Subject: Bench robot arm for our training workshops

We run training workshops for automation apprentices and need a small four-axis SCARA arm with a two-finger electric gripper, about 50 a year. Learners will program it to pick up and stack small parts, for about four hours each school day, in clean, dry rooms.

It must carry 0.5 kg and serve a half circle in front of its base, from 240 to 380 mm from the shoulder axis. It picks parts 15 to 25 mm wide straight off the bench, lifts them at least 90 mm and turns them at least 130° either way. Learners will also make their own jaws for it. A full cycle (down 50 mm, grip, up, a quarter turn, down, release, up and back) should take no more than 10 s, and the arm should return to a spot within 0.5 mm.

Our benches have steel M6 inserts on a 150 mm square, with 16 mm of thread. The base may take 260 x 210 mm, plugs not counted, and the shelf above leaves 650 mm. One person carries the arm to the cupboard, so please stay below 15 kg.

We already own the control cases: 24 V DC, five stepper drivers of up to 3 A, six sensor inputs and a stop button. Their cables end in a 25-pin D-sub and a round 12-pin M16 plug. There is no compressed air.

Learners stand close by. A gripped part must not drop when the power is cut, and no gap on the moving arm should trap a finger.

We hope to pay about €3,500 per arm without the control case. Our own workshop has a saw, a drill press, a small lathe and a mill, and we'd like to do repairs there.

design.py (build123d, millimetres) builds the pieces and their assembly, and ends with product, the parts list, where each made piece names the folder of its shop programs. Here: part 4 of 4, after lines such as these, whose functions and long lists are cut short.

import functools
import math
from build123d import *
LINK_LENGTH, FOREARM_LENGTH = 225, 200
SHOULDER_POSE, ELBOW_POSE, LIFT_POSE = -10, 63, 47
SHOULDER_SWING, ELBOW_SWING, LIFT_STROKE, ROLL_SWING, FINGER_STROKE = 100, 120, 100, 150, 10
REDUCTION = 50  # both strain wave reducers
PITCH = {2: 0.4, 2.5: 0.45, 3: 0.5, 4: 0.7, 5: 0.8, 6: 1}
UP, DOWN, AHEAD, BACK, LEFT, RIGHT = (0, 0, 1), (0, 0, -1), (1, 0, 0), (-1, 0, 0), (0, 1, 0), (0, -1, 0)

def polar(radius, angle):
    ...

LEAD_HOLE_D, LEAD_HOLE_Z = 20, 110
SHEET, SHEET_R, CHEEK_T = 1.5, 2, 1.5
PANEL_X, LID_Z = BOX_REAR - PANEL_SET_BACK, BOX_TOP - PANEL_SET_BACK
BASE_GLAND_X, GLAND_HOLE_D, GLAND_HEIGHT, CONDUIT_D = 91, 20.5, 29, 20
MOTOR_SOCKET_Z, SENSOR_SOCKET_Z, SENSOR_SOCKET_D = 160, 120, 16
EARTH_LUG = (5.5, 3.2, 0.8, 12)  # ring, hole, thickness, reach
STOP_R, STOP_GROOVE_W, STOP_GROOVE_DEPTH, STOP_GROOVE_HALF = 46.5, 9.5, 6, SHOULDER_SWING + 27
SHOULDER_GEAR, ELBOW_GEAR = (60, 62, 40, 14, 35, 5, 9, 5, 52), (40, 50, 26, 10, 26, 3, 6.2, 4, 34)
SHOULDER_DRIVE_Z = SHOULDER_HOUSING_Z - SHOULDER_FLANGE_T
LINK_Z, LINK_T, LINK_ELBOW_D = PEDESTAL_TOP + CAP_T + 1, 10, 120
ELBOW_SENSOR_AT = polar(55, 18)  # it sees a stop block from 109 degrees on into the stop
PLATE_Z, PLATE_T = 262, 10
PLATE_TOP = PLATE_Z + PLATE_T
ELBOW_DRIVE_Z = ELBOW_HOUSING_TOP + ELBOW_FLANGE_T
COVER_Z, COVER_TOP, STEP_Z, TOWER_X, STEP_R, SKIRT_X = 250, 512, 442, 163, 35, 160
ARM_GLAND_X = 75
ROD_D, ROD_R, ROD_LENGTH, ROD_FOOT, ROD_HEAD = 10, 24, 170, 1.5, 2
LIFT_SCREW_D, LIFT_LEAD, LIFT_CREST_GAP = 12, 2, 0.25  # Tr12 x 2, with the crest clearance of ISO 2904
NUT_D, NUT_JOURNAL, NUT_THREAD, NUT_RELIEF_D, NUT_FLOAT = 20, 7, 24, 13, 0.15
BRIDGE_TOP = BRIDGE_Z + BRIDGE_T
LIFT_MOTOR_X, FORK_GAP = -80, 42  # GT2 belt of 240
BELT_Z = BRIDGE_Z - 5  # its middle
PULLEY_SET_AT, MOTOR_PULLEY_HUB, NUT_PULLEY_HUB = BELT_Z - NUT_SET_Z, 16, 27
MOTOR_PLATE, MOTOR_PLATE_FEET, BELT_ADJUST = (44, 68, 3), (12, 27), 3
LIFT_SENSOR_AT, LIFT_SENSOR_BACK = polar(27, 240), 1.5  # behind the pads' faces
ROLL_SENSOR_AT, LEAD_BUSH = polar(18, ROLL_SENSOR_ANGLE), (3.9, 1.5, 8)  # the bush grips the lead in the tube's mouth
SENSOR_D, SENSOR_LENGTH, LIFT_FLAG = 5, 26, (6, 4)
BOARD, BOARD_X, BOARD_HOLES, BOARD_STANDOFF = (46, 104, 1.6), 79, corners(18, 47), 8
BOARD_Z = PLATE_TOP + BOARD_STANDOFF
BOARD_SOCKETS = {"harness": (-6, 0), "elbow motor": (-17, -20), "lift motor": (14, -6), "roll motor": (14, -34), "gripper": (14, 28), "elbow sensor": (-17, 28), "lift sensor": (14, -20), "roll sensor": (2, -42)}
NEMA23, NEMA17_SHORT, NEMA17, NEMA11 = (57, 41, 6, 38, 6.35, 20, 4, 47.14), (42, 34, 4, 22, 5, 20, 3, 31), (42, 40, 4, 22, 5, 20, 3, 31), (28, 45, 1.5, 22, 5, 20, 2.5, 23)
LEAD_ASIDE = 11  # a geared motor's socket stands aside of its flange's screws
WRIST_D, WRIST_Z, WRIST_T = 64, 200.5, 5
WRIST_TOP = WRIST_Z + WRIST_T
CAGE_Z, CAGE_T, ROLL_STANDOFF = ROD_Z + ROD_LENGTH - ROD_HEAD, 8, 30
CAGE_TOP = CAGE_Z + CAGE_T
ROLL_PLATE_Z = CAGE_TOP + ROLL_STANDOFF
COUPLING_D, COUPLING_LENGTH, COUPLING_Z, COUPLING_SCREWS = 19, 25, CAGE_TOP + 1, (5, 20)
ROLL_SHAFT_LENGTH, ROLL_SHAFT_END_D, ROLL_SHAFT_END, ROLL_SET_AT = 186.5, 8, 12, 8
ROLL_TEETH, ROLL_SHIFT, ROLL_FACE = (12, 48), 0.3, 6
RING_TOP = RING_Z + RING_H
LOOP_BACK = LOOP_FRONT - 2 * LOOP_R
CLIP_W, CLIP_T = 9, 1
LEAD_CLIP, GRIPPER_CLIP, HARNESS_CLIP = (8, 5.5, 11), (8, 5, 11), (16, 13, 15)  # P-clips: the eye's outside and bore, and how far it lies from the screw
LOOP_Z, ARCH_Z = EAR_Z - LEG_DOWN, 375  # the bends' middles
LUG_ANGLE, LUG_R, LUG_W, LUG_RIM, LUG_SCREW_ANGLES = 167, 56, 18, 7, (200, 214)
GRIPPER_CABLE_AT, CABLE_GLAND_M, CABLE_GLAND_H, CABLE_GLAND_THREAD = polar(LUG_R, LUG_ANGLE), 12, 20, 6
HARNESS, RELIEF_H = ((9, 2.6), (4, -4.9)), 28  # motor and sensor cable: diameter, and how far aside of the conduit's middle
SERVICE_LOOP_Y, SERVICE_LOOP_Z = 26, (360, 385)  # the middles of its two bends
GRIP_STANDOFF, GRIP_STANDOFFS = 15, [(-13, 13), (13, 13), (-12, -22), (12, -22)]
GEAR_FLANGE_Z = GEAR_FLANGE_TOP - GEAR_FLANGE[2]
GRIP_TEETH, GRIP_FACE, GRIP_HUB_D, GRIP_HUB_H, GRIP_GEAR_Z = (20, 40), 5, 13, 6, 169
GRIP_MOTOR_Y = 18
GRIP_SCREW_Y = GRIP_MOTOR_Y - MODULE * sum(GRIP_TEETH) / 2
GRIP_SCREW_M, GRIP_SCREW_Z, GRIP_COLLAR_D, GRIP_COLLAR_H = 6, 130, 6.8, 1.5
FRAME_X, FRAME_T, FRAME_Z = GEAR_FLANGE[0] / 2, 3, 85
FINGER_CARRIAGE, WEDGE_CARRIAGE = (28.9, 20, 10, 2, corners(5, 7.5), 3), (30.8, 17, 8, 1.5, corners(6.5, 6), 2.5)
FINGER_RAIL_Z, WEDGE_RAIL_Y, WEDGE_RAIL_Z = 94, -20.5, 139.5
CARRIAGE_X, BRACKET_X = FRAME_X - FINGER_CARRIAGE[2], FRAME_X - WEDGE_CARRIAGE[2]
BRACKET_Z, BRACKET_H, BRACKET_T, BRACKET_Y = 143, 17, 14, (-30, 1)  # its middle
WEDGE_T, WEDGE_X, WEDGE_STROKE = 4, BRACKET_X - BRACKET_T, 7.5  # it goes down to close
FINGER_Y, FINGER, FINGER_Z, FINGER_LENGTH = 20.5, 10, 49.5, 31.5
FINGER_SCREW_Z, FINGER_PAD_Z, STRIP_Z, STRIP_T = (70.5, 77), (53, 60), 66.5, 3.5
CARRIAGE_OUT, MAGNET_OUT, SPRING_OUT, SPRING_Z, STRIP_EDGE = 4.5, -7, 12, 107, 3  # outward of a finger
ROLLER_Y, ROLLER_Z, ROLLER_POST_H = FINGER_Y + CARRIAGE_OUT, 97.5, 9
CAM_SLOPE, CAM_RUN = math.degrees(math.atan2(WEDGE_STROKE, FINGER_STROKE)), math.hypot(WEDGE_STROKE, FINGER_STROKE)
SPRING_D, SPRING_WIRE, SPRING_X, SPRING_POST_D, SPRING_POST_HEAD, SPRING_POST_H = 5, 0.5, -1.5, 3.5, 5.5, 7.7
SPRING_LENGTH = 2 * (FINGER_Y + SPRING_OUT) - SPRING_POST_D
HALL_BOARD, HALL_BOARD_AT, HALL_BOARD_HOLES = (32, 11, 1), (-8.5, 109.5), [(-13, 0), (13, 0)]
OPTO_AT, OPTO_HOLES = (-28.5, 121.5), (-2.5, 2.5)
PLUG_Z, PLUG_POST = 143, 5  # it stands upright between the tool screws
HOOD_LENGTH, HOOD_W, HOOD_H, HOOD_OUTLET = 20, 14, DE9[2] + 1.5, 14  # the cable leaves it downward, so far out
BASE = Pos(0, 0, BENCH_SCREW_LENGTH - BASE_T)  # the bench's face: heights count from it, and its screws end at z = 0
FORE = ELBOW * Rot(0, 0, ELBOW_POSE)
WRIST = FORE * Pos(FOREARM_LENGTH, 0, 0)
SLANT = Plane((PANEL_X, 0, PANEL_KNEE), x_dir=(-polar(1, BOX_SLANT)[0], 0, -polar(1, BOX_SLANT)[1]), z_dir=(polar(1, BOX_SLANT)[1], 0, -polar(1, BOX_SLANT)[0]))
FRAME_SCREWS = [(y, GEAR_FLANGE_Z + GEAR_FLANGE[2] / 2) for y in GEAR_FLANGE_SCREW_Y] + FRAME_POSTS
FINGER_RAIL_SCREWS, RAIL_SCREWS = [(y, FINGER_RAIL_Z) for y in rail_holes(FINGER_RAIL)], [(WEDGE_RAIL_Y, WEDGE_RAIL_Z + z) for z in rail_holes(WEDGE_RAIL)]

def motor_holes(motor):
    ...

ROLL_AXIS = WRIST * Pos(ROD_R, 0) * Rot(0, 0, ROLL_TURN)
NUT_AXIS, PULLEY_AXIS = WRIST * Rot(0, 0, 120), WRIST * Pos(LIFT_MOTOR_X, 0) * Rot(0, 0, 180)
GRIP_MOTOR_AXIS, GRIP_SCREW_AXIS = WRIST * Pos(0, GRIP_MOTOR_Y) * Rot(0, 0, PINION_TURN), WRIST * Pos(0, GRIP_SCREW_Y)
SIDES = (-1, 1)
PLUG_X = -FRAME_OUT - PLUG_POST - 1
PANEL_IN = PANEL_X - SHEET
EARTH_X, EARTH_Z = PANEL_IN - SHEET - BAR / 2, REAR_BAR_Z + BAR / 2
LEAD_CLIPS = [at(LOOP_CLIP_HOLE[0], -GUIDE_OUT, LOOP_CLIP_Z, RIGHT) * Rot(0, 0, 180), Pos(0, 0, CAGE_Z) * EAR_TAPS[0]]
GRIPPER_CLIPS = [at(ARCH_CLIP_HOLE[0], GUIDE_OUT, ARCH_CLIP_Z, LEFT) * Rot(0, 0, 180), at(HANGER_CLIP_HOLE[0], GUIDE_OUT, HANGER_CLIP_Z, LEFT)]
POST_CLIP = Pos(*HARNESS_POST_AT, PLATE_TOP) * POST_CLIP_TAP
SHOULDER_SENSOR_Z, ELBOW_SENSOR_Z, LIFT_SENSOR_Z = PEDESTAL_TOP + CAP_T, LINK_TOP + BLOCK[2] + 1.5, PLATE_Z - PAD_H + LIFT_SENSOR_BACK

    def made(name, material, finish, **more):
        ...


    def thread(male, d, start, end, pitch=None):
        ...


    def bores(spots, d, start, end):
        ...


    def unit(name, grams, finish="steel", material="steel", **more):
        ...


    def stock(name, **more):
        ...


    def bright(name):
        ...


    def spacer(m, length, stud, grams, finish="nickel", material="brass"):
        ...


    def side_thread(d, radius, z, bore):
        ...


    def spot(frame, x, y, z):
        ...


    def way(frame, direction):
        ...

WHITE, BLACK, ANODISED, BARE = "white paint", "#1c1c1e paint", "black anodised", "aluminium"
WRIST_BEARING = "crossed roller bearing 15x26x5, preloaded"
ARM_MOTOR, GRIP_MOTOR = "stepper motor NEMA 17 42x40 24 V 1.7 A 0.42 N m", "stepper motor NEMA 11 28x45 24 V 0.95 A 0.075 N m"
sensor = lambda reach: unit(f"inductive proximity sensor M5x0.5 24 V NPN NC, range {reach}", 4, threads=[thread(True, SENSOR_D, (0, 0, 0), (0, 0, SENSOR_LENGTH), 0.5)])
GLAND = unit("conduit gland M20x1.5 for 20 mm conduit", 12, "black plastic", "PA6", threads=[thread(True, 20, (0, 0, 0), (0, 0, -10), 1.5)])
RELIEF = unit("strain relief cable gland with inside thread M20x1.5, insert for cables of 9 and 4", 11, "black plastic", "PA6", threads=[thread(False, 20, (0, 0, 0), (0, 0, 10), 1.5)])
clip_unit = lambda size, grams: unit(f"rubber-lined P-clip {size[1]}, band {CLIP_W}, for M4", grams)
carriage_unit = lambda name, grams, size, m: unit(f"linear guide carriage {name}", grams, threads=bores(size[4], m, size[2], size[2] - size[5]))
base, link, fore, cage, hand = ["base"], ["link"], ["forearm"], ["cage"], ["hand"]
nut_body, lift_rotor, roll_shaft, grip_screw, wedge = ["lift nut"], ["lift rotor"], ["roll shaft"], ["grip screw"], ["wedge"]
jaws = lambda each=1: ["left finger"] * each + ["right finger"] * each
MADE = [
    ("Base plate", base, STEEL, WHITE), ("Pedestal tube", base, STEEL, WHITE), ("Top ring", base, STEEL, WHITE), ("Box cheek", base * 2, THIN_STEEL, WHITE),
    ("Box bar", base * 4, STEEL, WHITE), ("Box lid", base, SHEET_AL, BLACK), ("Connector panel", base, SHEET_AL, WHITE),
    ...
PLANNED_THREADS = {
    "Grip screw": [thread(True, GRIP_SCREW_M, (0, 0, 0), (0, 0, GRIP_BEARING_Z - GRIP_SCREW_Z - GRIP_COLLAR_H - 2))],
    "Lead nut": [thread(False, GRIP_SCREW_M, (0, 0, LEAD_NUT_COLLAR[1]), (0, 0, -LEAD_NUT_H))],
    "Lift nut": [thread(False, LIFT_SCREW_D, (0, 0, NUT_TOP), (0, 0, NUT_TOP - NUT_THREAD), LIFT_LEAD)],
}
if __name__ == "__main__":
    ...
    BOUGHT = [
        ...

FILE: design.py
        ("Arm sensor", fore * 2, sensor(2.5)), ("Arm sensor nut", fore * 2, stock("ISO4035 M5x0.5")),
        ("Nose plate screw", fore * 4, stock("ISO4762 M3x16")), ("Post screw", fore * 4, stock("ISO4762 M4x16")), ("Bridge screw", fore * 4, stock("ISO4762 M4x20")),
        ("Linear bushing", fore * 3, unit("linear ball bushing LM10LUU 10x19x55", 62)), ("Stop pad", fore * 4, stock("FOOT 10x3")),
        ("Nut bearing outer", fore * 2, stock("BEARING 6803")), ("Nut bearing inner", nut_body * 2, stock("BEARING 6803")),
        ("Nut pulley", nut_body, unit("toothed pulley GT2 40 teeth, supplied bored to 20", 10, BARE, "aluminium", threads=[side_thread(3, NUT_PULLEY_HUB / 2, PULLEY_SET_AT, NUT_D)])),
        ("Nut pulley screw", nut_body, stock("ISO4026 M3x4")), ("Lift belt", fore, unit("toothed belt GT2-240, 6 wide", 2, "black rubber", "rubber")),
        ("Motor pulley", lift_rotor, unit("toothed pulley GT2 40 teeth, bore 5", 15, BARE, "aluminium", threads=[side_thread(4, MOTOR_PULLEY_HUB / 2, PULLEY_SET_AT, NEMA17[4])])),
        ("Motor pulley screw", lift_rotor, stock("ISO4026 M4x6")),
        ("Arm stator", fore + cage, unit(ARM_MOTOR, 215, BLACK, threads=bores(motor_holes(NEMA17), 3, 0, -4.5))), ("Lift rotor", lift_rotor, unit(ARM_MOTOR, 65)), ("Roll rotor", roll_shaft, unit(ARM_MOTOR, 65)),
        ("Motor screw", fore * 4 + cage * 4, stock("ISO4762 M3x6")), ("Motor plate screw", fore * 4 + cage * 4, stock("ISO4762 M4x10")),
        ("Guide screw", fore * 4 + cage * 2, stock("ISO10642 M4x12")), ("Harness post screw", fore * 2, stock("ISO10642 M4x20")), ("Lug screw", cage * 2, stock("ISO4762 M3x12", finish="blackened steel")),
        ("Cable clip", fore + cage, clip_unit(LEAD_CLIP, 3)), ("Arch clip", fore + cage, clip_unit(GRIPPER_CLIP, 3)), ("Harness clip", fore, clip_unit(HARNESS_CLIP, 5)), ("Clip screw", (fore + cage) * 2 + fore, stock("ISO4762 M4x8")),
        ("Cable gland", cage, unit("cable gland M12x1.5, short thread, for cables of 3 to 6.5", 4, "black plastic", "PA6", threads=[thread(True, CABLE_GLAND_M, (0, 0, 0), (0, 0, -CABLE_GLAND_THREAD), 1.5)])),
        ("Board standoff", fore * 4, spacer(3, BOARD_STANDOFF, 6, 1.2)), ("Board screw", fore * 4, stock("ISO4762 M3x6")),
        ("Cover washer", fore * 7, stock("ISO7089 M3")), ("Cover screw", fore * 4, bright("ISO4762 M3x8")), ("Skirt screw", fore * 3, bright("ISO4762 M3x6")), ("Arm gland", fore, GLAND), ("Arm strain relief", fore, RELIEF),
        ("Lift screw", cage, unit("rolled lead screw Tr12x2, 170 long, ends tapped M5", 123, threads=[thread(True, LIFT_SCREW_D, (0, 0, 0), (0, 0, ROD_LENGTH), LIFT_LEAD), *bores([(0, 0)], 5, 0, 12), *bores([(0, 0)], 5, ROD_LENGTH, ROD_LENGTH - 12)])),
        ("Lead bush", cage, unit("rubber cable sleeve 4x1.5x8", 0.1, "black rubber", "rubber")), ("Rod head screw", cage * 3, stock("ISO4762 M4x16")), ("Cage screw", cage, stock("ISO4762 M5x16")), ("Roll standoff", cage * 4, spacer(4, ROLL_STANDOFF, 7, 3.3, BARE, "aluminium")),
        ("Rod foot screw", cage * 3, stock("ISO10642 M4x12")), ("Roll sensor", cage, unit("Hall switch 5 V 3.5 mT, potted 3.9x10, with lead", 0.5, "black plastic", "PBT-GF30")), ("Spindle screw", cage, stock("ISO10642 M5x25")),
        ("Wrist bearing inner", cage, unit(WRIST_BEARING, 4)), ("Wrist bearing outer", hand, unit(WRIST_BEARING, 7)),
        ("Pinion bearing outer", cage, unit("ball bearing MR115 2RS 5x11x4", 1)), ("Pinion bearing inner", roll_shaft, unit("ball bearing MR115 2RS 5x11x4", 0.5)),
        ("Pinion screw", roll_shaft, stock("ISO4026 M2.5x3")), ("Roll stop pin", cage * 2, stock("ISO2338 3x10")), ("Ring stop pin", hand, stock("ISO2338 3x18")),
        ("Coupling", roll_shaft, unit("flexible beam coupling 19x25, bores 5 and 8", 14, BARE, "aluminium", threads=[side_thread(4, COUPLING_D / 2, z, d) for d, z in zip((ROLL_SHAFT_END_D, NEMA17[4]), COUPLING_SCREWS)])),
        ("Coupling screw", roll_shaft * 2, stock("ISO4026 M4x6")), ("Roll magnet", hand, stock("MAGNET 3x2")), ("Wheel screw", hand * 4, stock("ISO10642 M2.5x10")),
        ("Tool screw", hand * 4, stock("ISO4762 M4x10")), ("Flange screw", hand * 4, stock("ISO10642 M2.5x8")), ("Flange standoff", hand * 4, spacer(2.5, GRIP_STANDOFF, 5, 1.6)),
        ("Grip stator", hand, unit(GRIP_MOTOR, 110, BLACK, threads=bores(motor_holes(NEMA11), 2.5, 0, -4.5))), ("Grip rotor", ["grip rotor"], unit(GRIP_MOTOR, 30)),
        ("Grip motor screw", hand * 4, stock("ISO4762 M2.5x10")), ("Gear screw", ["grip rotor"] + grip_screw, stock("ISO4026 M3x6")),
        ("Screw bearing outer", hand * 2, stock("BEARING 685")), ("Screw bearing inner", grip_screw * 2, stock("BEARING 685")),
        ("Cup circlip", hand, unit("snap ring without lugs for a bore, SB 11", 0.3, material="spring steel", flexible=True)), ("Screw circlip", grip_screw, unit("snap ring without lugs for a shaft, SW 5", 0.06, material="spring steel", flexible=True)),
        ("Wedge screw", wedge * 4, stock("ISO4762 M2x20")), ("Front plate screw", hand * len(FRAME_SCREWS), stock("ISO10642 M3x8")), ("Rear plate screw", hand * len(FRAME_SCREWS), stock("ISO10642 M3x8")),
        ("Finger rail", hand, unit("linear guide rail MGN9, 79 long", 30)), ("Finger rail screw", hand * len(FINGER_RAIL_SCREWS), stock("ISO4762 M3x6")),
        ("Wedge rail", hand, unit("linear guide rail MGN7, 40 long", 9)), ("Rail screw", hand * len(RAIL_SCREWS), stock("ISO4762 M2x5")),
        ("Finger carriage", jaws(), carriage_unit("MGN9C", 16, FINGER_CARRIAGE, 3)), ("Wedge carriage", wedge, carriage_unit("MGN7H", 15, WEDGE_CARRIAGE, 2)), ("Strip screw", jaws(4), stock("ISO7380 M3x6")),
        ("Roller", jaws(), stock("BEARING 623")), ("Roller screw", jaws(), stock("ISO4762 M3x16")), ("Finger magnet", jaws()[:1], stock("MAGNET 3x8")), ("Finger screw", jaws(2), bright("ISO4762 M3x10")),
        ("Hall board washer", hand * 2, stock("NYLON M2")), ("Hall board screw", hand * 2, stock("ISO4762 M2x4")),
        ("Optical sensor", hand, unit("slotted optical sensor 5 V, slot 5", 1.5, "black plastic", "PC", threads=bores([(0, y) for y in OPTO_HOLES], 2, 0, 6))), ("Optical sensor screw", hand * 2, stock("ISO10642 M2x8")),
        ("Plug post", hand * 2, spacer(3, PLUG_POST, 3, 0.8)), ("Gripper plug", hand, unit("D-sub 9 male plug, 5 A a pin", 6)), ("Jack post", hand * 2, spacer(3, PLUG_POST, 5, 1)),
        ("Plug hood", hand, unit("D-sub 9 socket in an angled hood with cable clamp", 14, "light grey plastic", "ABS")), ("Hood screw", hand * 2, stock("ISO4762 M3x6")), ("Shell screw", hand * 4, bright("ISO10642 M2.5x5")),
    ]
    BODY_OF = {f"{name}-{k + 1}": body for name, bodies, *_ in MADE + BOUGHT for k, body in enumerate(bodies)}

    def copies(*names):
        """A piece's name stands for all its copies."""
        return [copy for name in names for copy in BODY_OF if name in (copy, copy.rpartition("-")[0])]

    def joined(many, other, how):
        return [[copy, other, how] for copy in copies(many)]

    def paired(first, second, how):
        return [[a, b, how] for a, b in zip(copies(first), copies(second))]

    def put(names, direction=None, travel=30, frame=BASE, **more):
        names = [names] if isinstance(names, str) else names
        step = {"put": [copy for name in names for copy in ([name] if name[0] == "@" else copies(name))], **more}
        return {**step, "from": way(frame, direction), "travel": travel} if direction else step

    def some(name, first, last):
        return [f"{name}-{k}" for k in range(first, last + 1)]

    def bearing(name, k):
        return [f"{name} bearing outer-{k}", f"{name} bearing inner-{k}"]

    def group(name, *steps):
        return {"group": name, "steps": list(steps)}

    def joint(name, kind, parent, child, frame, x, y, z, axis=UP, **more):
        return {"name": name, "type": kind, "on": parent, "moves": child, "at": spot(frame, x, y, z), "axis": way(frame, axis), **more}

    def cable(d, finish, *runs):
        """Each run: a body, its frame, and points (x, y, z) or (x, y, z, direction) in that frame."""
        return {"d": d, "finish": finish, "through": [[body, spot(frame, *p[:3]), *[way(frame, v) for v in p[3:]]] for body, frame, *points in runs for p in points]}

    SLANT_OUT = tuple(SLANT.z_dir)
    GLAND_TOP, ARM_GLAND_TOP, SOCKET_TOP = LID_Z + GLAND_HEIGHT, STEP_Z + GLAND_HEIGHT, BOARD_Z + BOARD[2] + 8

    def conduit(aside=0):
        """The way from gland to gland; the cables inside lie aside of its middle."""
        return [("base", BASE, (BASE_GLAND_X, aside, GLAND_TOP, UP), (84, 12 + aside, 345, (-0.33, 0.2, 0.92))), ("link", BASE, (-25, 60 + aside, 476, (-0.78, 0.15, 0.61))),
                ("forearm", FORE, (-22, 14 - aside, 563, (0.96, -0.28, 0)), (ARM_GLAND_X, -aside, ARM_GLAND_TOP, DOWN))]

    def half_turn(start, end, heading, steps=4):
        """A half circle from start to end, which sets out along heading."""
        middle, radius = (Vector(start) + end) / 2, (Vector(end) - start) / 2
        rise = Vector(heading) * radius.length
        return [(*(middle - radius * c + rise * s), tuple((radius * s + rise * c).normalized())) for c, s in (polar(1, 180 * k / steps) for k in range(steps + 1))]

    def eye(clip, size, above=0):
        """The middle of a clip's eye, or a point above it as seen from the clip's foot."""
        return (clip * Pos(size[2], 0, size[0] / 2 + above)).position

    def through(middle, heading):
        return [(*(middle + Vector(heading) * (end * CLIP_W / 2)), heading) for end in SIDES]

    def rolling(clips, size, z, heading, above=0):
        """Through a guide's clip along heading, round a bend about that height, and back through the cage's clip."""
        fixed, moving = (eye(clip, size, above) for clip in clips)
        bend = half_turn((fixed.X, fixed.Y, z), (moving.X, moving.Y, z), heading)
        return ("forearm", WRIST, *through(fixed, heading), *bend[:3]), ("cage", WRIST, bend[-1], *through(moving, bend[-1][3]))

    def harness(k, in_clip, on_plug, *in_box):
        """One of its two cables, from the rear box to the junction board."""
        (d, aside), (low, high), clamped = HARNESS[k], SERVICE_LOOP_Z, eye(POST_CLIP, HARNESS_CLIP, in_clip)
        far = ((ARM_GLAND_X + clamped.X) / 2, 2 * SERVICE_LOOP_Y + aside)
        return cable(d, ("black rubber", "grey rubber")[k], ("base", BASE, *in_box, (BASE_GLAND_X, aside, LID_Z - SHEET - RELIEF_H, UP)), *conduit(aside),
                     ("forearm", FORE, (ARM_GLAND_X, -aside, STEP_Z - SHEET - RELIEF_H, DOWN), *half_turn((ARM_GLAND_X, -aside, low), (*far, low), DOWN, 8),
                      *half_turn((*far, high), (clamped.X, -aside, high), UP, 8), *through(clamped, DOWN), socket("harness", DOWN, on_plug)))

    def over_guide(x, y, above):
        """A roll lead comes up inside its guide, and turns down over the guide's top."""
        clip = eye(LEAD_CLIPS[0], LEAD_CLIP, above)
        return "forearm", WRIST, *half_turn((x, y, clip.Z + CLIP_W), (clip.X, clip.Y, clip.Z + CLIP_W), UP)

    socket = lambda name, way, aside=0: (BOARD_X + BOARD_SOCKETS[name][0], BOARD_SOCKETS[name][1] + aside, SOCKET_TOP, way)
    wrist_x = lambda x: FOREARM_LENGTH + x
    MOTOR_LEAD, SENSOR_LEAD = -0.75, 2  # side by side in their clips
    HANGER_EYE = eye(GRIPPER_CLIPS[1], GRIPPER_CLIP)
    TAUT = [HANGER_EYE - (0, 0, CLIP_W + 2), Vector(*GRIPPER_CABLE_AT, WRIST_Z + CABLE_GLAND_THREAD + 2)]
    TAUT_RUN = [(*(TAUT[0] + (TAUT[1] - TAUT[0]) * k), tuple((TAUT[1] - TAUT[0]).normalized())) for k in (0.04, 0.96)]
    BIGHT = half_turn((-60, 13, 95), (-48, -21, 95), DOWN, 5)
    PLUG_BACK = PLUG_X + 6

    product = {
        "name": "Benchtop SCARA arm with electric gripper",
        "yearly": 50,
        "pieces": {**{name: made(name, material, finish, **({"threads": PLANNED_THREADS[name]} if name in PLANNED_THREADS else {})) for name, _, material, finish in MADE}, **{name: what for name, _, what in BOUGHT}},
        "bodies": {body: [copy for copy in BODY_OF if BODY_OF[copy] == body] for body in dict.fromkeys(BODY_OF.values())},
        "joins": [
            # MIG fillets on the pedestal, TIG seams on the box and the cover
            ["Pedestal tube-1", "Base plate-1", "weld"], ["Top ring-1", "Pedestal tube-1", "weld"], *joined("Box cheek", "Pedestal tube-1", "weld"),
            *joined("Box bar", "Box cheek-1", "weld"), *joined("Box bar", "Box cheek-2", "weld"),
            *joined("Cover side", "Cover front-1", "weld"), *joined("Cover side", "Cover back-1", "weld"), *joined("Cover side", "Cover roof-1", "weld"),
            ["Cover roof-1", "Cover front-1", "weld"], ["Cover roof-1", "Cover back-1", "weld"], *[[ledge, f"Cover side-{k // 2 + 1}", "weld"] for k, ledge in enumerate(copies("Cover ledge"))],
            # Both housings are warmed, so that their outer rings drop in; the shafts slide through the inner rings.
            *joined("Shoulder bearing outer", "Shoulder housing-1", "press"), *joined("Elbow bearing outer", "Elbow housing-1", "press"),
            *[[f"{axis} {part}-1", f"{axis} shaft-1", "clamp"] for axis in ("Shoulder", "Elbow") for part in ("collar", "output")],
            ["Nut bearing outer-1", "Forearm plate-1", "press"], *joined("Nut bearing inner", "Lift nut-1", "press"),
            *joined("Wrist bearing outer", "Roll wheel-1", "press"), *joined("Wrist bearing inner", "Wrist spindle-1", "press"),
            ["Pinion bearing outer-1", "Wrist plate-1", "press"], ["Pinion bearing inner-1", "Roll pinion-1", "press"],
            *joined("Screw bearing outer", "Bearing cup-1", "press"), *joined("Screw bearing inner", "Grip screw-1", "press"),
            ["Shoulder flag-1", "First link-1", "press"], ["Shoulder stop pin-1", "First link-1", "press"], ["Elbow stop pin-1", "Forearm plate-1", "press"],
            *joined("Roll stop pin", "Wrist plate-1", "press"), ["Ring stop pin-1", "Wrist ring-1", "press"], ["Lead nut-1", "Nut bracket-1", "press"],
            ["Rear shell-1", "Front shell-1", "snap"],
            # Retaining compound on the metal seats. Both shaft nuts, and all screws on the lift, wrist and gripper, take medium thread locker.
            ["Bearing cup-1", "Gear flange-1", "glue"], *paired("Spring post", "Jaw strip", "glue"), ["Lift flag-1", "Wrist plate-1", "glue"],
            *joined("Stop buffer", "Pedestal cap-1", "glue"), ["Stop sleeve-1", "Elbow stop pin-1", "glue"], ["Sensor tube-1", "Cage plate-1", "glue"],
            *[[pad, plate, "glue"] for pad, plate in zip(copies("Stop pad"), ["Forearm plate-1"] * 2 + ["Bridge-1"] * 2)],
            ["Hand socket-1", "Motor pulley-1", "glue"], ["Roll sensor-1", "Sensor tube-1", "glue"], ["Lead bush-1", "Sensor tube-1", "glue"], ["Roll magnet-1", "Roll wheel-1", "glue"], ["Finger magnet-1", "Jaw strip-1", "glue"],
        ],

        "joints": [
            joint("shoulder", "hinge", "base", "link", BASE, 0, 0, LINK_Z, range=[-SHOULDER_SWING - SHOULDER_POSE, SHOULDER_SWING - SHOULDER_POSE]),
            joint("elbow", "hinge", "link", "forearm", FORE, 0, 0, PLATE_Z, range=[-ELBOW_SWING - ELBOW_POSE, ELBOW_SWING - ELBOW_POSE]),
            joint("lift", "slide", "forearm", "cage", WRIST, 0, 0, PLATE_TOP, range=[-LIFT_POSE, LIFT_STROKE - LIFT_POSE]),
            joint("roll", "hinge", "cage", "hand", WRIST, 0, 0, RING_TOP, range=[-ROLL_SWING, ROLL_SWING]),
            joint("grip", "slide", "hand", "wedge", WRIST, BRACKET_X, WEDGE_RAIL_Y, BRACKET_Z, DOWN, range=[0, WEDGE_STROKE]),
            joint("left finger", "slide", "hand", "left finger", WRIST, CARRIAGE_X, -FINGER_Y, FINGER_RAIL_Z, LEFT, range=[0, FINGER_STROKE]),
            joint("right finger", "slide", "hand", "right finger", WRIST, CARRIAGE_X, FINGER_Y, FINGER_RAIL_Z, RIGHT, range=[0, FINGER_STROKE]),
            joint("shoulder rotor", "hinge", "base", "shoulder rotor", BASE, 0, 0, SHOULDER_DRIVE_Z - SHOULDER_GEAR[1]),
            joint("elbow rotor", "hinge", "forearm", "elbow rotor", FORE, 0, 0, ELBOW_DRIVE_Z + ELBOW_GEAR[1]),
            joint("lift nut", "hinge", "forearm", "lift nut", WRIST, 0, 0, BELT_Z),
            joint("lift rotor", "hinge", "forearm", "lift rotor", WRIST, LIFT_MOTOR_X, 0, BELT_Z),
            joint("roll shaft", "hinge", "cage", "roll shaft", WRIST, ROD_R, 0, WRIST_TOP),
            joint("grip screw", "hinge", "hand", "grip screw", WRIST, 0, GRIP_SCREW_Y, GEAR_FLANGE_Z),
            joint("grip rotor", "hinge", "hand", "grip rotor", WRIST, 0, GRIP_MOTOR_Y, GEAR_FLANGE_Z),
        ],
        "couples": [
            {"follows": "shoulder rotor", "drive": "shoulder", "ratio": -REDUCTION, "between": ["Shoulder rotor-1", "Shoulder output-1"], "unit": True},
            {"follows": "elbow rotor", "drive": "elbow", "ratio": REDUCTION, "between": ["Elbow rotor-1", "Elbow output-1"], "unit": True},
            {"follows": "lift nut", "drive": "lift", "ratio": -360 / LIFT_LEAD, "between": ["Lift nut-1", "Lift screw-1"]},
            {"follows": "lift rotor", "drive": "lift nut", "between": ["Motor pulley-1", "Nut pulley-1"], "belt": "Lift belt-1"},
            {"follows": "roll shaft", "drive": "roll", "ratio": -ROLL_TEETH[1] / ROLL_TEETH[0], "between": ["Roll pinion-1", "Roll wheel-1"]},
            {"follows": "grip screw", "drive": "grip", "ratio": 360 / PITCH[GRIP_SCREW_M], "between": ["Grip screw-1", "Lead nut-1"]},
            {"follows": "grip rotor", "drive": "grip screw", "ratio": -GRIP_TEETH[1] / GRIP_TEETH[0], "between": ["Grip pinion-1", "Grip wheel-1"]},
        ],
        "loops": [{"between": ["wedge", finger], "type": "slot", "at": spot(WRIST, WEDGE_X - WEDGE_T / 2, side * ROLLER_Y, ROLLER_Z), "axis": way(WRIST, AHEAD), "along": way(WRIST, (0, *polar(1, 90 + side * (90 - CAM_SLOPE))))}
                  for side, finger in zip(SIDES, jaws())],
        "springs": [{"copy": "Finger spring-1", "from": ["left finger", spot(WRIST, SPRING_X, -SPRING_LENGTH / 2, SPRING_Z)], "to": ["right finger", spot(WRIST, SPRING_X, SPRING_LENGTH / 2, SPRING_Z)]}],
        # Rated outputs lie under what each motor gives at speed through its gearing; peaks are holding torques less the losses.
        "drives": [
            {"joint": "shoulder", "by": ["Shoulder stator-1", "Shoulder rotor-1"], "rated": 8, "peak": 20, "speed": 90},
            {"joint": "elbow", "by": ["Elbow stator-1", "Elbow rotor-1"], "rated": 4, "peak": 8, "speed": 120},
            {"joint": "lift", "by": ["Arm stator-1", "Lift rotor-1"], "rated": 80, "peak": 275, "speed": 50},
            {"joint": "roll", "by": ["Arm stator-2", "Roll rotor-1"], "rated": 0.8, "peak": 1.4, "speed": 180},
            {"joint": "grip", "by": ["Grip stator-1", "Grip rotor-1"], "rated": 80, "peak": 150, "speed": 7.5},
        ],
        "tools": [{"on": "Mounting flange-1", "at": spot(WRIST, 0, 0, FINGER_PAD_Z[0]), "payload_kg": 0.5}],
        # The controller, its five drivers and its stop button stand in a case of their own. The button's relay cuts the drivers' 24 V and shorts the windings, which brakes the arm.
        # Only safety extra-low voltage reaches the arm; both rails are fused in that case, and the drivers halve their current at rest.
        # Motor rail, 24 V 10 A from that case, chopped by the drivers, comes in on the D-sub 25 (5 A a pin), with the earth, which goes on to the lug:
        #   shoulder motor 2.8 A: driver 1, its own lead through the pedestal's grommet
        #   elbow motor 1.3 A, lift and roll motors 1.7 A each: drivers 2 to 4, arm harness, junction board J2, J3, J4
        #   in the lift's top 22, where the gap over the wrist is under 25, and when it homes, driver 3 gives 0.4 A: about 70 N with the screw well greased, and a stall sends the lift back down
        #   grip motor 0.95 A: driver 5, arm harness, junction board J5, gripper cable, D-sub 9; its current sets the grip, 0.6 A at most for the peak of 150 N, and its stall signal ends the closing
        # Sensor rail, 24 V 0.2 A from that case, comes in on the round socket, where the six signals leave:
        #   shoulder sensor: input 1, its own lead; elbow and lift sensors: inputs 2 and 3, junction board J6, J7
        # 5 V 0.05 A from the junction board's regulator:
        #   roll sensor: input 4, J8; the gripper's optical sensor (shut, no part) and Hall board (open): inputs 5 and 6, J5
        # J8 is a JST PH socket and J6 and J7 are the larger XH, so that the 5 V sensor's plug and the 24 V sensors' don't fit each other's.
        # There is no brake, encoder or fan: the lift's and the gripper's screws lock themselves, and the steppers count from home.
        # Every axis homes toward the upper end of its range, where its sensor stays made as far as the stop.
        # The harness and the gripper's cable are drawn in with crimped contacts, which then click into their housings.
        "cables": [
            cable(CONDUIT_D, "#b4b8bb plastic", ("base", BASE, (BASE_GLAND_X, 0, GLAND_TOP - 17, UP)), *conduit(), ("forearm", FORE, (ARM_GLAND_X, 0, ARM_GLAND_TOP - 17, DOWN))),
            # The harness has a slack turn in the box, so that panel and lid come off, and one of 180 under the step, so that the cover can be raised clear to unplug it.
            harness(0, -2, -2, (PANEL_IN - 6, -12, MOTOR_SOCKET_Z, BACK), (97, -17, 149, (-0.65, -0.3, -0.7)), *half_turn((87, -26, 115), (79, 30, 115), DOWN, 8)),
            harness(1, 4.5, 10, (PANEL_IN - 14, -2, SENSOR_SOCKET_Z + 2, BACK), (98, -14, 125, (-0.35, -0.9, 0.25)), (102, -34, 148, (0.1, -0.1, 1)), (96, -18, 176, (-0.4, 0.8, 0.45))),
            cable(2, "#8fb021 plastic", ("base", BASE, (PANEL_IN - 6, 12, MOTOR_SOCKET_Z, BACK), (105, 24, 177, (-0.05, 0.5, 0.85)), (103, 26, 206, (-0.25, -0.6, 0.75)), (EARTH_X - EARTH_LUG[3], 0, EARTH_Z + 1.5, AHEAD))),
            cable(5, "black rubber", ("base", BASE, (PANEL_IN - 6, 2, MOTOR_SOCKET_Z, BACK), (98, -2, 135, DOWN), (72, -2, LEAD_HOLE_Z - 2, BACK), (62, -2, LEAD_HOLE_Z - 2, BACK), (44, -2, 90, DOWN),
                                      (53, 10, 40, DOWN), (NEMA23[0] / 2 + 6, LEAD_ASIDE, SHOULDER_DRIVE_Z - SHOULDER_GEAR[1] - NEMA23[1] + 5, BACK))),
            cable(3, "grey rubber", ("base", BASE, (PANEL_IN - 14, 3, SENSOR_SOCKET_Z - 3, BACK), (90, 6, 114, BACK), (72, 2, LEAD_HOLE_Z + 3, BACK), (60, 2, LEAD_HOLE_Z + 3, BACK), (49, 2, 126, UP), (49, 0, 165, UP),
                                     (STOP_R, 0, SHOULDER_SENSOR_Z - SENSOR_LENGTH, UP))),
            cable(4, "black rubber", ("forearm", FORE, socket("elbow motor", UP), (60, -24, 345, UP), (50, -14, 399, UP), (NEMA17_SHORT[0] / 2 + 6, -LEAD_ASIDE, ELBOW_DRIVE_Z + ELBOW_GEAR[1] + NEMA17_SHORT[1] - 5, BACK))),
            cable(4, "black rubber", ("forearm", FORE, socket("lift motor", UP), (79, -28, 345, UP), (79, -24, 355, (0, 0.7, 0.7)), (79, -14, 359, LEFT), (83, -4, 359, (0.7, 0.7, 0)),
                                      (wrist_x(LIFT_MOTOR_X) - NEMA17[0] / 2 - 6, 0, BRIDGE_TOP + MOTOR_PLATE[2] + NEMA17[1] - 5, AHEAD))),
            # The roll motor's and the roll sensor's leads are laced together in their loop, and bend nowhere else.
            cable(4, "black rubber", ("forearm", FORE, socket("roll motor", UP)), over_guide(LOOP_BACK, -20, MOTOR_LEAD), *rolling(LEAD_CLIPS, LEAD_CLIP, LOOP_Z, DOWN, MOTOR_LEAD),
                  ("cage", WRIST, (-34, -36, 406, (0.4, 0.6, 0.7)), (-25, -10, 434, (0.3, 0.55, 0.78)), (ROD_R - NEMA17[0] / 2 - 6, 0, ROLL_PLATE_Z + MOTOR_PLATE[2] + NEMA17[1] - 5, AHEAD))),
            cable(3, "grey rubber", ("forearm", FORE, socket("elbow sensor", UP), (62, 34, SOCKET_TOP + 15, (-0.2, 0.3, 0.93)), (54, 28, SOCKET_TOP + 26, (-0.4, -0.92, 0)), (*ELBOW_SENSOR_AT, SOCKET_TOP + 10, DOWN), (*ELBOW_SENSOR_AT, ELBOW_SENSOR_Z + SENSOR_LENGTH, DOWN))),
            cable(3, "grey rubber", ("forearm", FORE, socket("lift sensor", UP), (108, -20, 306, (1, 0, 0.1)), (176, -24, 301, (0.95, 0, -0.35)),
                                     (wrist_x(LIFT_SENSOR_AT[0]), LIFT_SENSOR_AT[1], LIFT_SENSOR_Z + SENSOR_LENGTH, DOWN))),
            cable(1.5, "grey rubber", ("forearm", FORE, socket("roll sensor", UP)), over_guide(-124, -42, SENSOR_LEAD), *rolling(LEAD_CLIPS, LEAD_CLIP, LOOP_Z, DOWN, SENSOR_LEAD),
                  ("cage", WRIST, (-30, -44, 396, (0.8, 0.6, 0.1)), (-17, 2, 398, (0.25, 0.97, 0)), (-9, 16, 394, (0.65, 0.4, -0.65)), (*ROLL_SENSOR_AT, CAGE_TOP + 1, DOWN), (*ROLL_SENSOR_AT, WRIST_Z + 10, DOWN))),
            # The gripper's cable takes the lift in its arch. From the wrist's gland it hangs behind the gripper in a bight, which takes only the roll and reaches round the shell both ways
            cable(GRIPPER_CLIP[1], "#c8c8c2 plastic", ("forearm", FORE, socket("gripper", UP)), *rolling(GRIPPER_CLIPS, GRIPPER_CLIP, ARCH_Z, UP),
                  ("cage", WRIST, *TAUT_RUN, (*GRIPPER_CABLE_AT, WRIST_Z + CABLE_GLAND_THREAD - 2, DOWN), (*GRIPPER_CABLE_AT, WRIST_Z - CABLE_GLAND_H, DOWN), *BIGHT[:3]),
                  ("hand", WRIST, *BIGHT[3:], (PLUG_X - PLUG_POST - HOOD_OUTLET, 0, PLUG_Z - HOOD_H / 2, UP))),
            cable(2, "red plastic", ("hand", WRIST, (PLUG_BACK, 2, PLUG_Z - 3, AHEAD), (-12.5, 2, 133, DOWN), (-5, 2, 121, (0.8, -0.2, -0.5)), (2, 1.5, 116, (0.9, 0.5, -0.7)), (7, GRIP_MOTOR_Y - 6, GEAR_FLANGE_Z - NEMA11[1] - 1.5, LEFT))),
            cable(1.2, "grey plastic", ("hand", WRIST, (PLUG_BACK, -2, PLUG_Z - 4, AHEAD), (-14, -5, 131, (0, -0.6, -0.8)), (-13.5, -14, 121, (0, -0.6, -0.8)), (-12.5, OPTO_AT[0] + 2.5, OPTO_AT[1] - 3.8, RIGHT))),
            cable(1.2, "grey plastic", ("hand", WRIST, (PLUG_BACK, 0, PLUG_Z - 5, AHEAD), (-14, 1, 131, DOWN), (-6, 1.5, 120.5, (1, 0, -0.2)), (6, -1.5, 119, AHEAD), (FRAME_X - 3.5, HALL_BOARD_AT[0] + 6, HALL_BOARD_AT[1] + 3, DOWN))),
        ],
        "order": [
            put("Base plate"), put("Pedestal tube", UP), put("Top ring", UP),
            # The top ring is faced, and the pedestal coated, once all its welds are made.
            group("box", put("Box cheek-1"), put("Box bar", LEFT), put("Box cheek-2", LEFT)), put("@box", AHEAD),
            put("Pedestal grommet", AHEAD, 10), put(["Bench screw", "Earth lug"], UP), put("Earth screw", UP),
            group("shoulder drive", put(["Shoulder reducer", "Shoulder output", "Shoulder stator", "Shoulder rotor"]), put("Shoulder motor flange", UP, 45), put("Shoulder reducer screw", UP)),
            group("shoulder", put("Shoulder housing"), put(bearing("Shoulder", 1), UP, 80), put(["Shoulder spacer", "Shoulder inner spacer"], UP, 70), put(bearing("Shoulder", 2), UP), put("Pedestal cap", UP),
                  put(["Shoulder housing screw", "Stop buffer"], UP), put("Shoulder shaft", UP, 120), put("Shoulder locknut", DOWN, 40), put("Shoulder sensor", UP), put("Shoulder sensor nut", DOWN, 20),
                  put("Shoulder collar", DOWN), put("Collar circlip", DOWN, 15), put("@shoulder drive", DOWN, 40), put("Shoulder collar screw", LEFT, 50), put("Shoulder flange screw", DOWN, 150)),
            put("@shoulder", UP, 240), put("Cap screw", UP),
            group("link", put("First link"), put(["Shoulder flag", "Shoulder stop pin"], DOWN), put(["Elbow shaft", "Stop block"], UP), put(["Elbow shaft screw", "Block screw"], DOWN)),
            put("@link", UP), put("Shoulder disc", UP), put("Disc washer", UP), put("Disc screw", UP),
            group("lift nut", put("Lift nut"), put("Nut pulley", UP), put("Nut pulley screw", AHEAD, 10, NUT_AXIS), put(bearing("Nut", 2), UP)),
            group("bridge", put("Bridge"), put(some("Stop pad", 3, 4), UP)),
            group("lift motor", put(["Arm stator-1", "Lift rotor"]), put("Motor plate-1", DOWN), put(some("Motor screw", 1, 4), DOWN), put("Motor pulley", DOWN), put("Motor pulley screw", AHEAD, 10, PULLEY_AXIS), put("Hand socket", DOWN, 15)),
            group("roll wheel", put("Roll wheel"), put("Roll magnet", UP), put(bearing("Wrist", 1), DOWN), put("Wrist spindle", DOWN)),
            group("wrist ring", put("Wrist ring"), put("Ring stop pin", DOWN)),
            group("cage", put("Wrist plate"), put(["Roll stop pin", "Lift flag"], UP), put(["Pinion bearing outer", "Pinion bearing inner"], UP),
                  put("Roll pinion", DOWN), put("Roll shaft", UP), put("Pinion screw", AHEAD, 6, ROLL_AXIS),
                  put(["Guide rod", "Lift screw"], UP), put("Rod foot screw", DOWN), put("@roll wheel", DOWN), put("Spindle screw", DOWN), put("@wrist ring", DOWN), put("Wheel screw", DOWN)),
            group("gland lug", put("Gland lug"), put("Cable gland", DOWN, 10)),
            group("roll motor", put(["Arm stator-2", "Roll rotor"]), put("Motor plate-2", DOWN), put(some("Motor screw", 5, 8), DOWN), put("Coupling", DOWN), put("Coupling screw-2", AHEAD, 10, ROLL_AXIS)),
            group("cage plate", put("Sensor tube"), put("Roll sensor", DOWN), put("Lead bush", UP), put("Cage plate", UP)),
            group("grip screw", put("Grip screw"), put(bearing("Screw", 1), UP), put(bearing("Screw", 2), UP), put("Screw circlip", UP, 15)),
            group("gear flange", put("Gear flange"), put("Bearing cup", DOWN), put("@grip screw", DOWN), put("Cup circlip", DOWN), put(["Grip stator", "Grip rotor"], DOWN), put("Grip motor screw", UP),
                  put("Grip pinion", UP), put("Grip wheel", UP), put("Gear screw-1", AHEAD, 8, GRIP_MOTOR_AXIS), put("Gear screw-2", AHEAD, 8, GRIP_SCREW_AXIS), put("Flange standoff", UP),
                  put("Mounting flange", UP), put("Flange screw", UP)),
            group("nut bracket", put("Nut bracket"), put("Lead nut", UP)),
            group("gripper drive", put("@gear flange"), put("@nut bracket", DOWN)),
            *[group(f"jaw {k}", put(f"Jaw strip-{k}"), put(f"Spring post-{k}", BACK, 10, WRIST), *[put("Finger magnet", AHEAD, 10, WRIST)][:2 - k], put(f"Finger-{k}", BACK, 10, WRIST),
                    put(some("Finger screw", 2 * k - 1, 2 * k), AHEAD, 15, WRIST)) for k in (1, 2)],
            group("rear plate", put("Rear plate"), put("Optical sensor", AHEAD, 10, WRIST), put("Optical sensor screw", BACK, 10, WRIST),
                  put("Plug post", BACK, 10, WRIST), put("Gripper plug", BACK, 15, WRIST), put("Jack post", BACK, 10, WRIST)),
            group("gripper", put("Front plate"), put(["Finger rail", "Wedge rail", "Hall board washer"], BACK, 10, WRIST), put("Hall board", BACK, 10, WRIST), put(["Finger rail screw", "Rail screw", "Hall board screw"], BACK, 10, WRIST),
                  put("Finger carriage-1", RIGHT, 35, WRIST), put("Finger carriage-2", LEFT, 35, WRIST), put("Wedge carriage", UP, 45),
                  put(["@jaw 1", "@jaw 2"], BACK, 20, WRIST), put("Strip screw", BACK, 15, WRIST), put("Roller post", BACK, 15, WRIST), put("Roller", BACK, 15, WRIST), put("Roller screw", BACK, 25, WRIST),
                  put("Finger spring", BACK, 20, WRIST), put(["@gripper drive", "Plate standoff"], BACK, 50, WRIST), put("Front plate screw", AHEAD, 15, WRIST),
                  put("Wedge", BACK, 20, WRIST), put("Wedge screw", BACK, 25, WRIST), put("@rear plate", BACK, 20, WRIST), put("Rear plate screw", BACK, 15, WRIST)),
            group("elbow drive", put(["Elbow reducer", "Elbow output", "Elbow stator", "Elbow rotor"]), put("Elbow motor flange", DOWN, 35), put("Elbow reducer screw", DOWN)),
            group("elbow housing", put("Elbow housing"), put(bearing("Elbow", 2), DOWN, 45), put(["Elbow spacer", "Elbow inner spacer"], DOWN, 35), put(bearing("Elbow", 1), DOWN)),
            group("forearm", put("Forearm plate"), put(["@elbow housing", "Harness post"], UP), put(["Elbow housing screw", "Harness post screw", "Elbow stop pin", *some("Stop pad", 1, 2)], DOWN), put("Stop sleeve", DOWN),
                  put(["Arm sensor", "Board standoff"], UP), put("Arm sensor nut", UP), put("Junction board", UP), put("Board screw", UP), put("Nose plate", DOWN), put("Nose plate screw", UP),
                  put(bearing("Nut", 1), UP), put(["Linear bushing", "Bridge post"], UP), put("Post screw", DOWN, 35), put("@lift nut", UP, 60),
                  put("@bridge", UP), put("Bridge screw", UP), put("@lift motor", UP),
                  put("Lift belt", in_place="wound"),  # endless: it is hung round the nut before the bridge goes on, and only slipped on to the motor's pulley here
                  put(some("Motor plate screw", 1, 4), UP),
                  put("@cage", DOWN, 150),  # it is drawn in by turning the lift nut
                  put("@cage plate", UP, 190), put(["Rod head screw", "Cage screw"], UP), put("Roll standoff", UP),
                  put("@roll motor", UP), put(some("Motor plate screw", 5, 8), UP), put("Coupling screw-1", AHEAD, 8, ROLL_AXIS),
                  *[put(names, RIGHT, 20, WRIST) for names in ("Loop guide", some("Guide screw", 1, 2), "Cable clip", some("Clip screw", 1, 2))],
                  *[put(names, LEFT, 20, WRIST) for names in (["Arch guide", "Clip hanger"], some("Guide screw", 3, 6), ["Arch clip", "Harness clip"], some("Clip screw", 3, 5))],
                  put("@gripper", DOWN), put("Tool screw", DOWN, 150), put("Front shell", AHEAD, 40, WRIST), put("Rear shell", BACK, 40, WRIST),
                  put(some("Shell screw", 1, 2), AHEAD, 10, WRIST), put(some("Shell screw", 3, 4), BACK, 10, WRIST), put("Plug hood", BACK, 10, WRIST), put("Hood screw", BACK, 10, WRIST),
                  put("@gland lug", BACK, 15, WRIST), *[put(f"Lug screw-{k + 1}", (*polar(1, angle), 0), 15, WRIST) for k, angle in enumerate(LUG_SCREW_ANGLES)]),
            put("@forearm", UP, 90), put("Elbow locknut", UP, 40), put("Elbow collar", UP), put("@elbow drive", UP, 35), put("Elbow collar screw", LEFT, 45, FORE), put("Elbow flange screw", UP, 130),
            group("cover", put("Cover front"), put("Cover side", BACK, 20, FORE), put("Cover back", BACK, 20, FORE), put("Cover roof", UP, 80), put("Cover ledge", DOWN), put("Arm gland", UP), put("Arm strain relief", DOWN)),
            put("@cover", UP, 230),
            *[put([f"Cover washer-{k}" for k in numbers], direction, 15, FORE) for numbers, direction in (((1, 3, 5), LEFT), ((2, 4, 6), RIGHT), ((7,), AHEAD))],
            put(["Cover screw-1", "Cover screw-3", "Skirt screw-1"], LEFT, 15, FORE), put(["Cover screw-2", "Cover screw-4", "Skirt screw-2"], RIGHT, 15, FORE), put("Skirt screw-3", AHEAD, 15, FORE),
            group("lid", put("Box lid"), put("Base gland", UP), put("Base strain relief", DOWN, 12)), put("@lid", UP, 40), put("Lid screw", UP),
            group("panel", put("Connector panel"), put("Motor socket", BACK, 12), put(["Socket post", "Sensor socket"], AHEAD), put("Socket nut", BACK, 15)),
            put("@panel", AHEAD), put(some("Panel screw", 1, 2), AHEAD), put(some("Panel screw", 3, 6), SLANT_OUT, 10),
        ],
        "show": [
            {"move": {"lift": -40}, "seconds": 0.9},
            {"move": {"lift": -40, "grip": 7}, "seconds": 0.7},
            {"move": {"lift": 50, "grip": 7}, "seconds": 1.2},
            {"move": {"shoulder": 70, "elbow": -125, "roll": 120, "lift": 50, "grip": 7}, "seconds": 1.5},
            {"move": {"shoulder": 70, "elbow": -125, "roll": 120, "lift": -40, "grip": 7}, "seconds": 1.2},
            {"move": {"shoulder": 70, "elbow": -125, "roll": 120, "lift": -40, "grip": 0}, "seconds": 0.7},
            {"move": {"shoulder": 0, "elbow": 0, "roll": 0, "lift": 0, "grip": 0}, "seconds": 1.5},
        ],
        "stands": False,
        "mounted": ["Base plate-1", *copies("Bench screw")],
        "spec": {"grams": 11000, "volts": 24},
    }
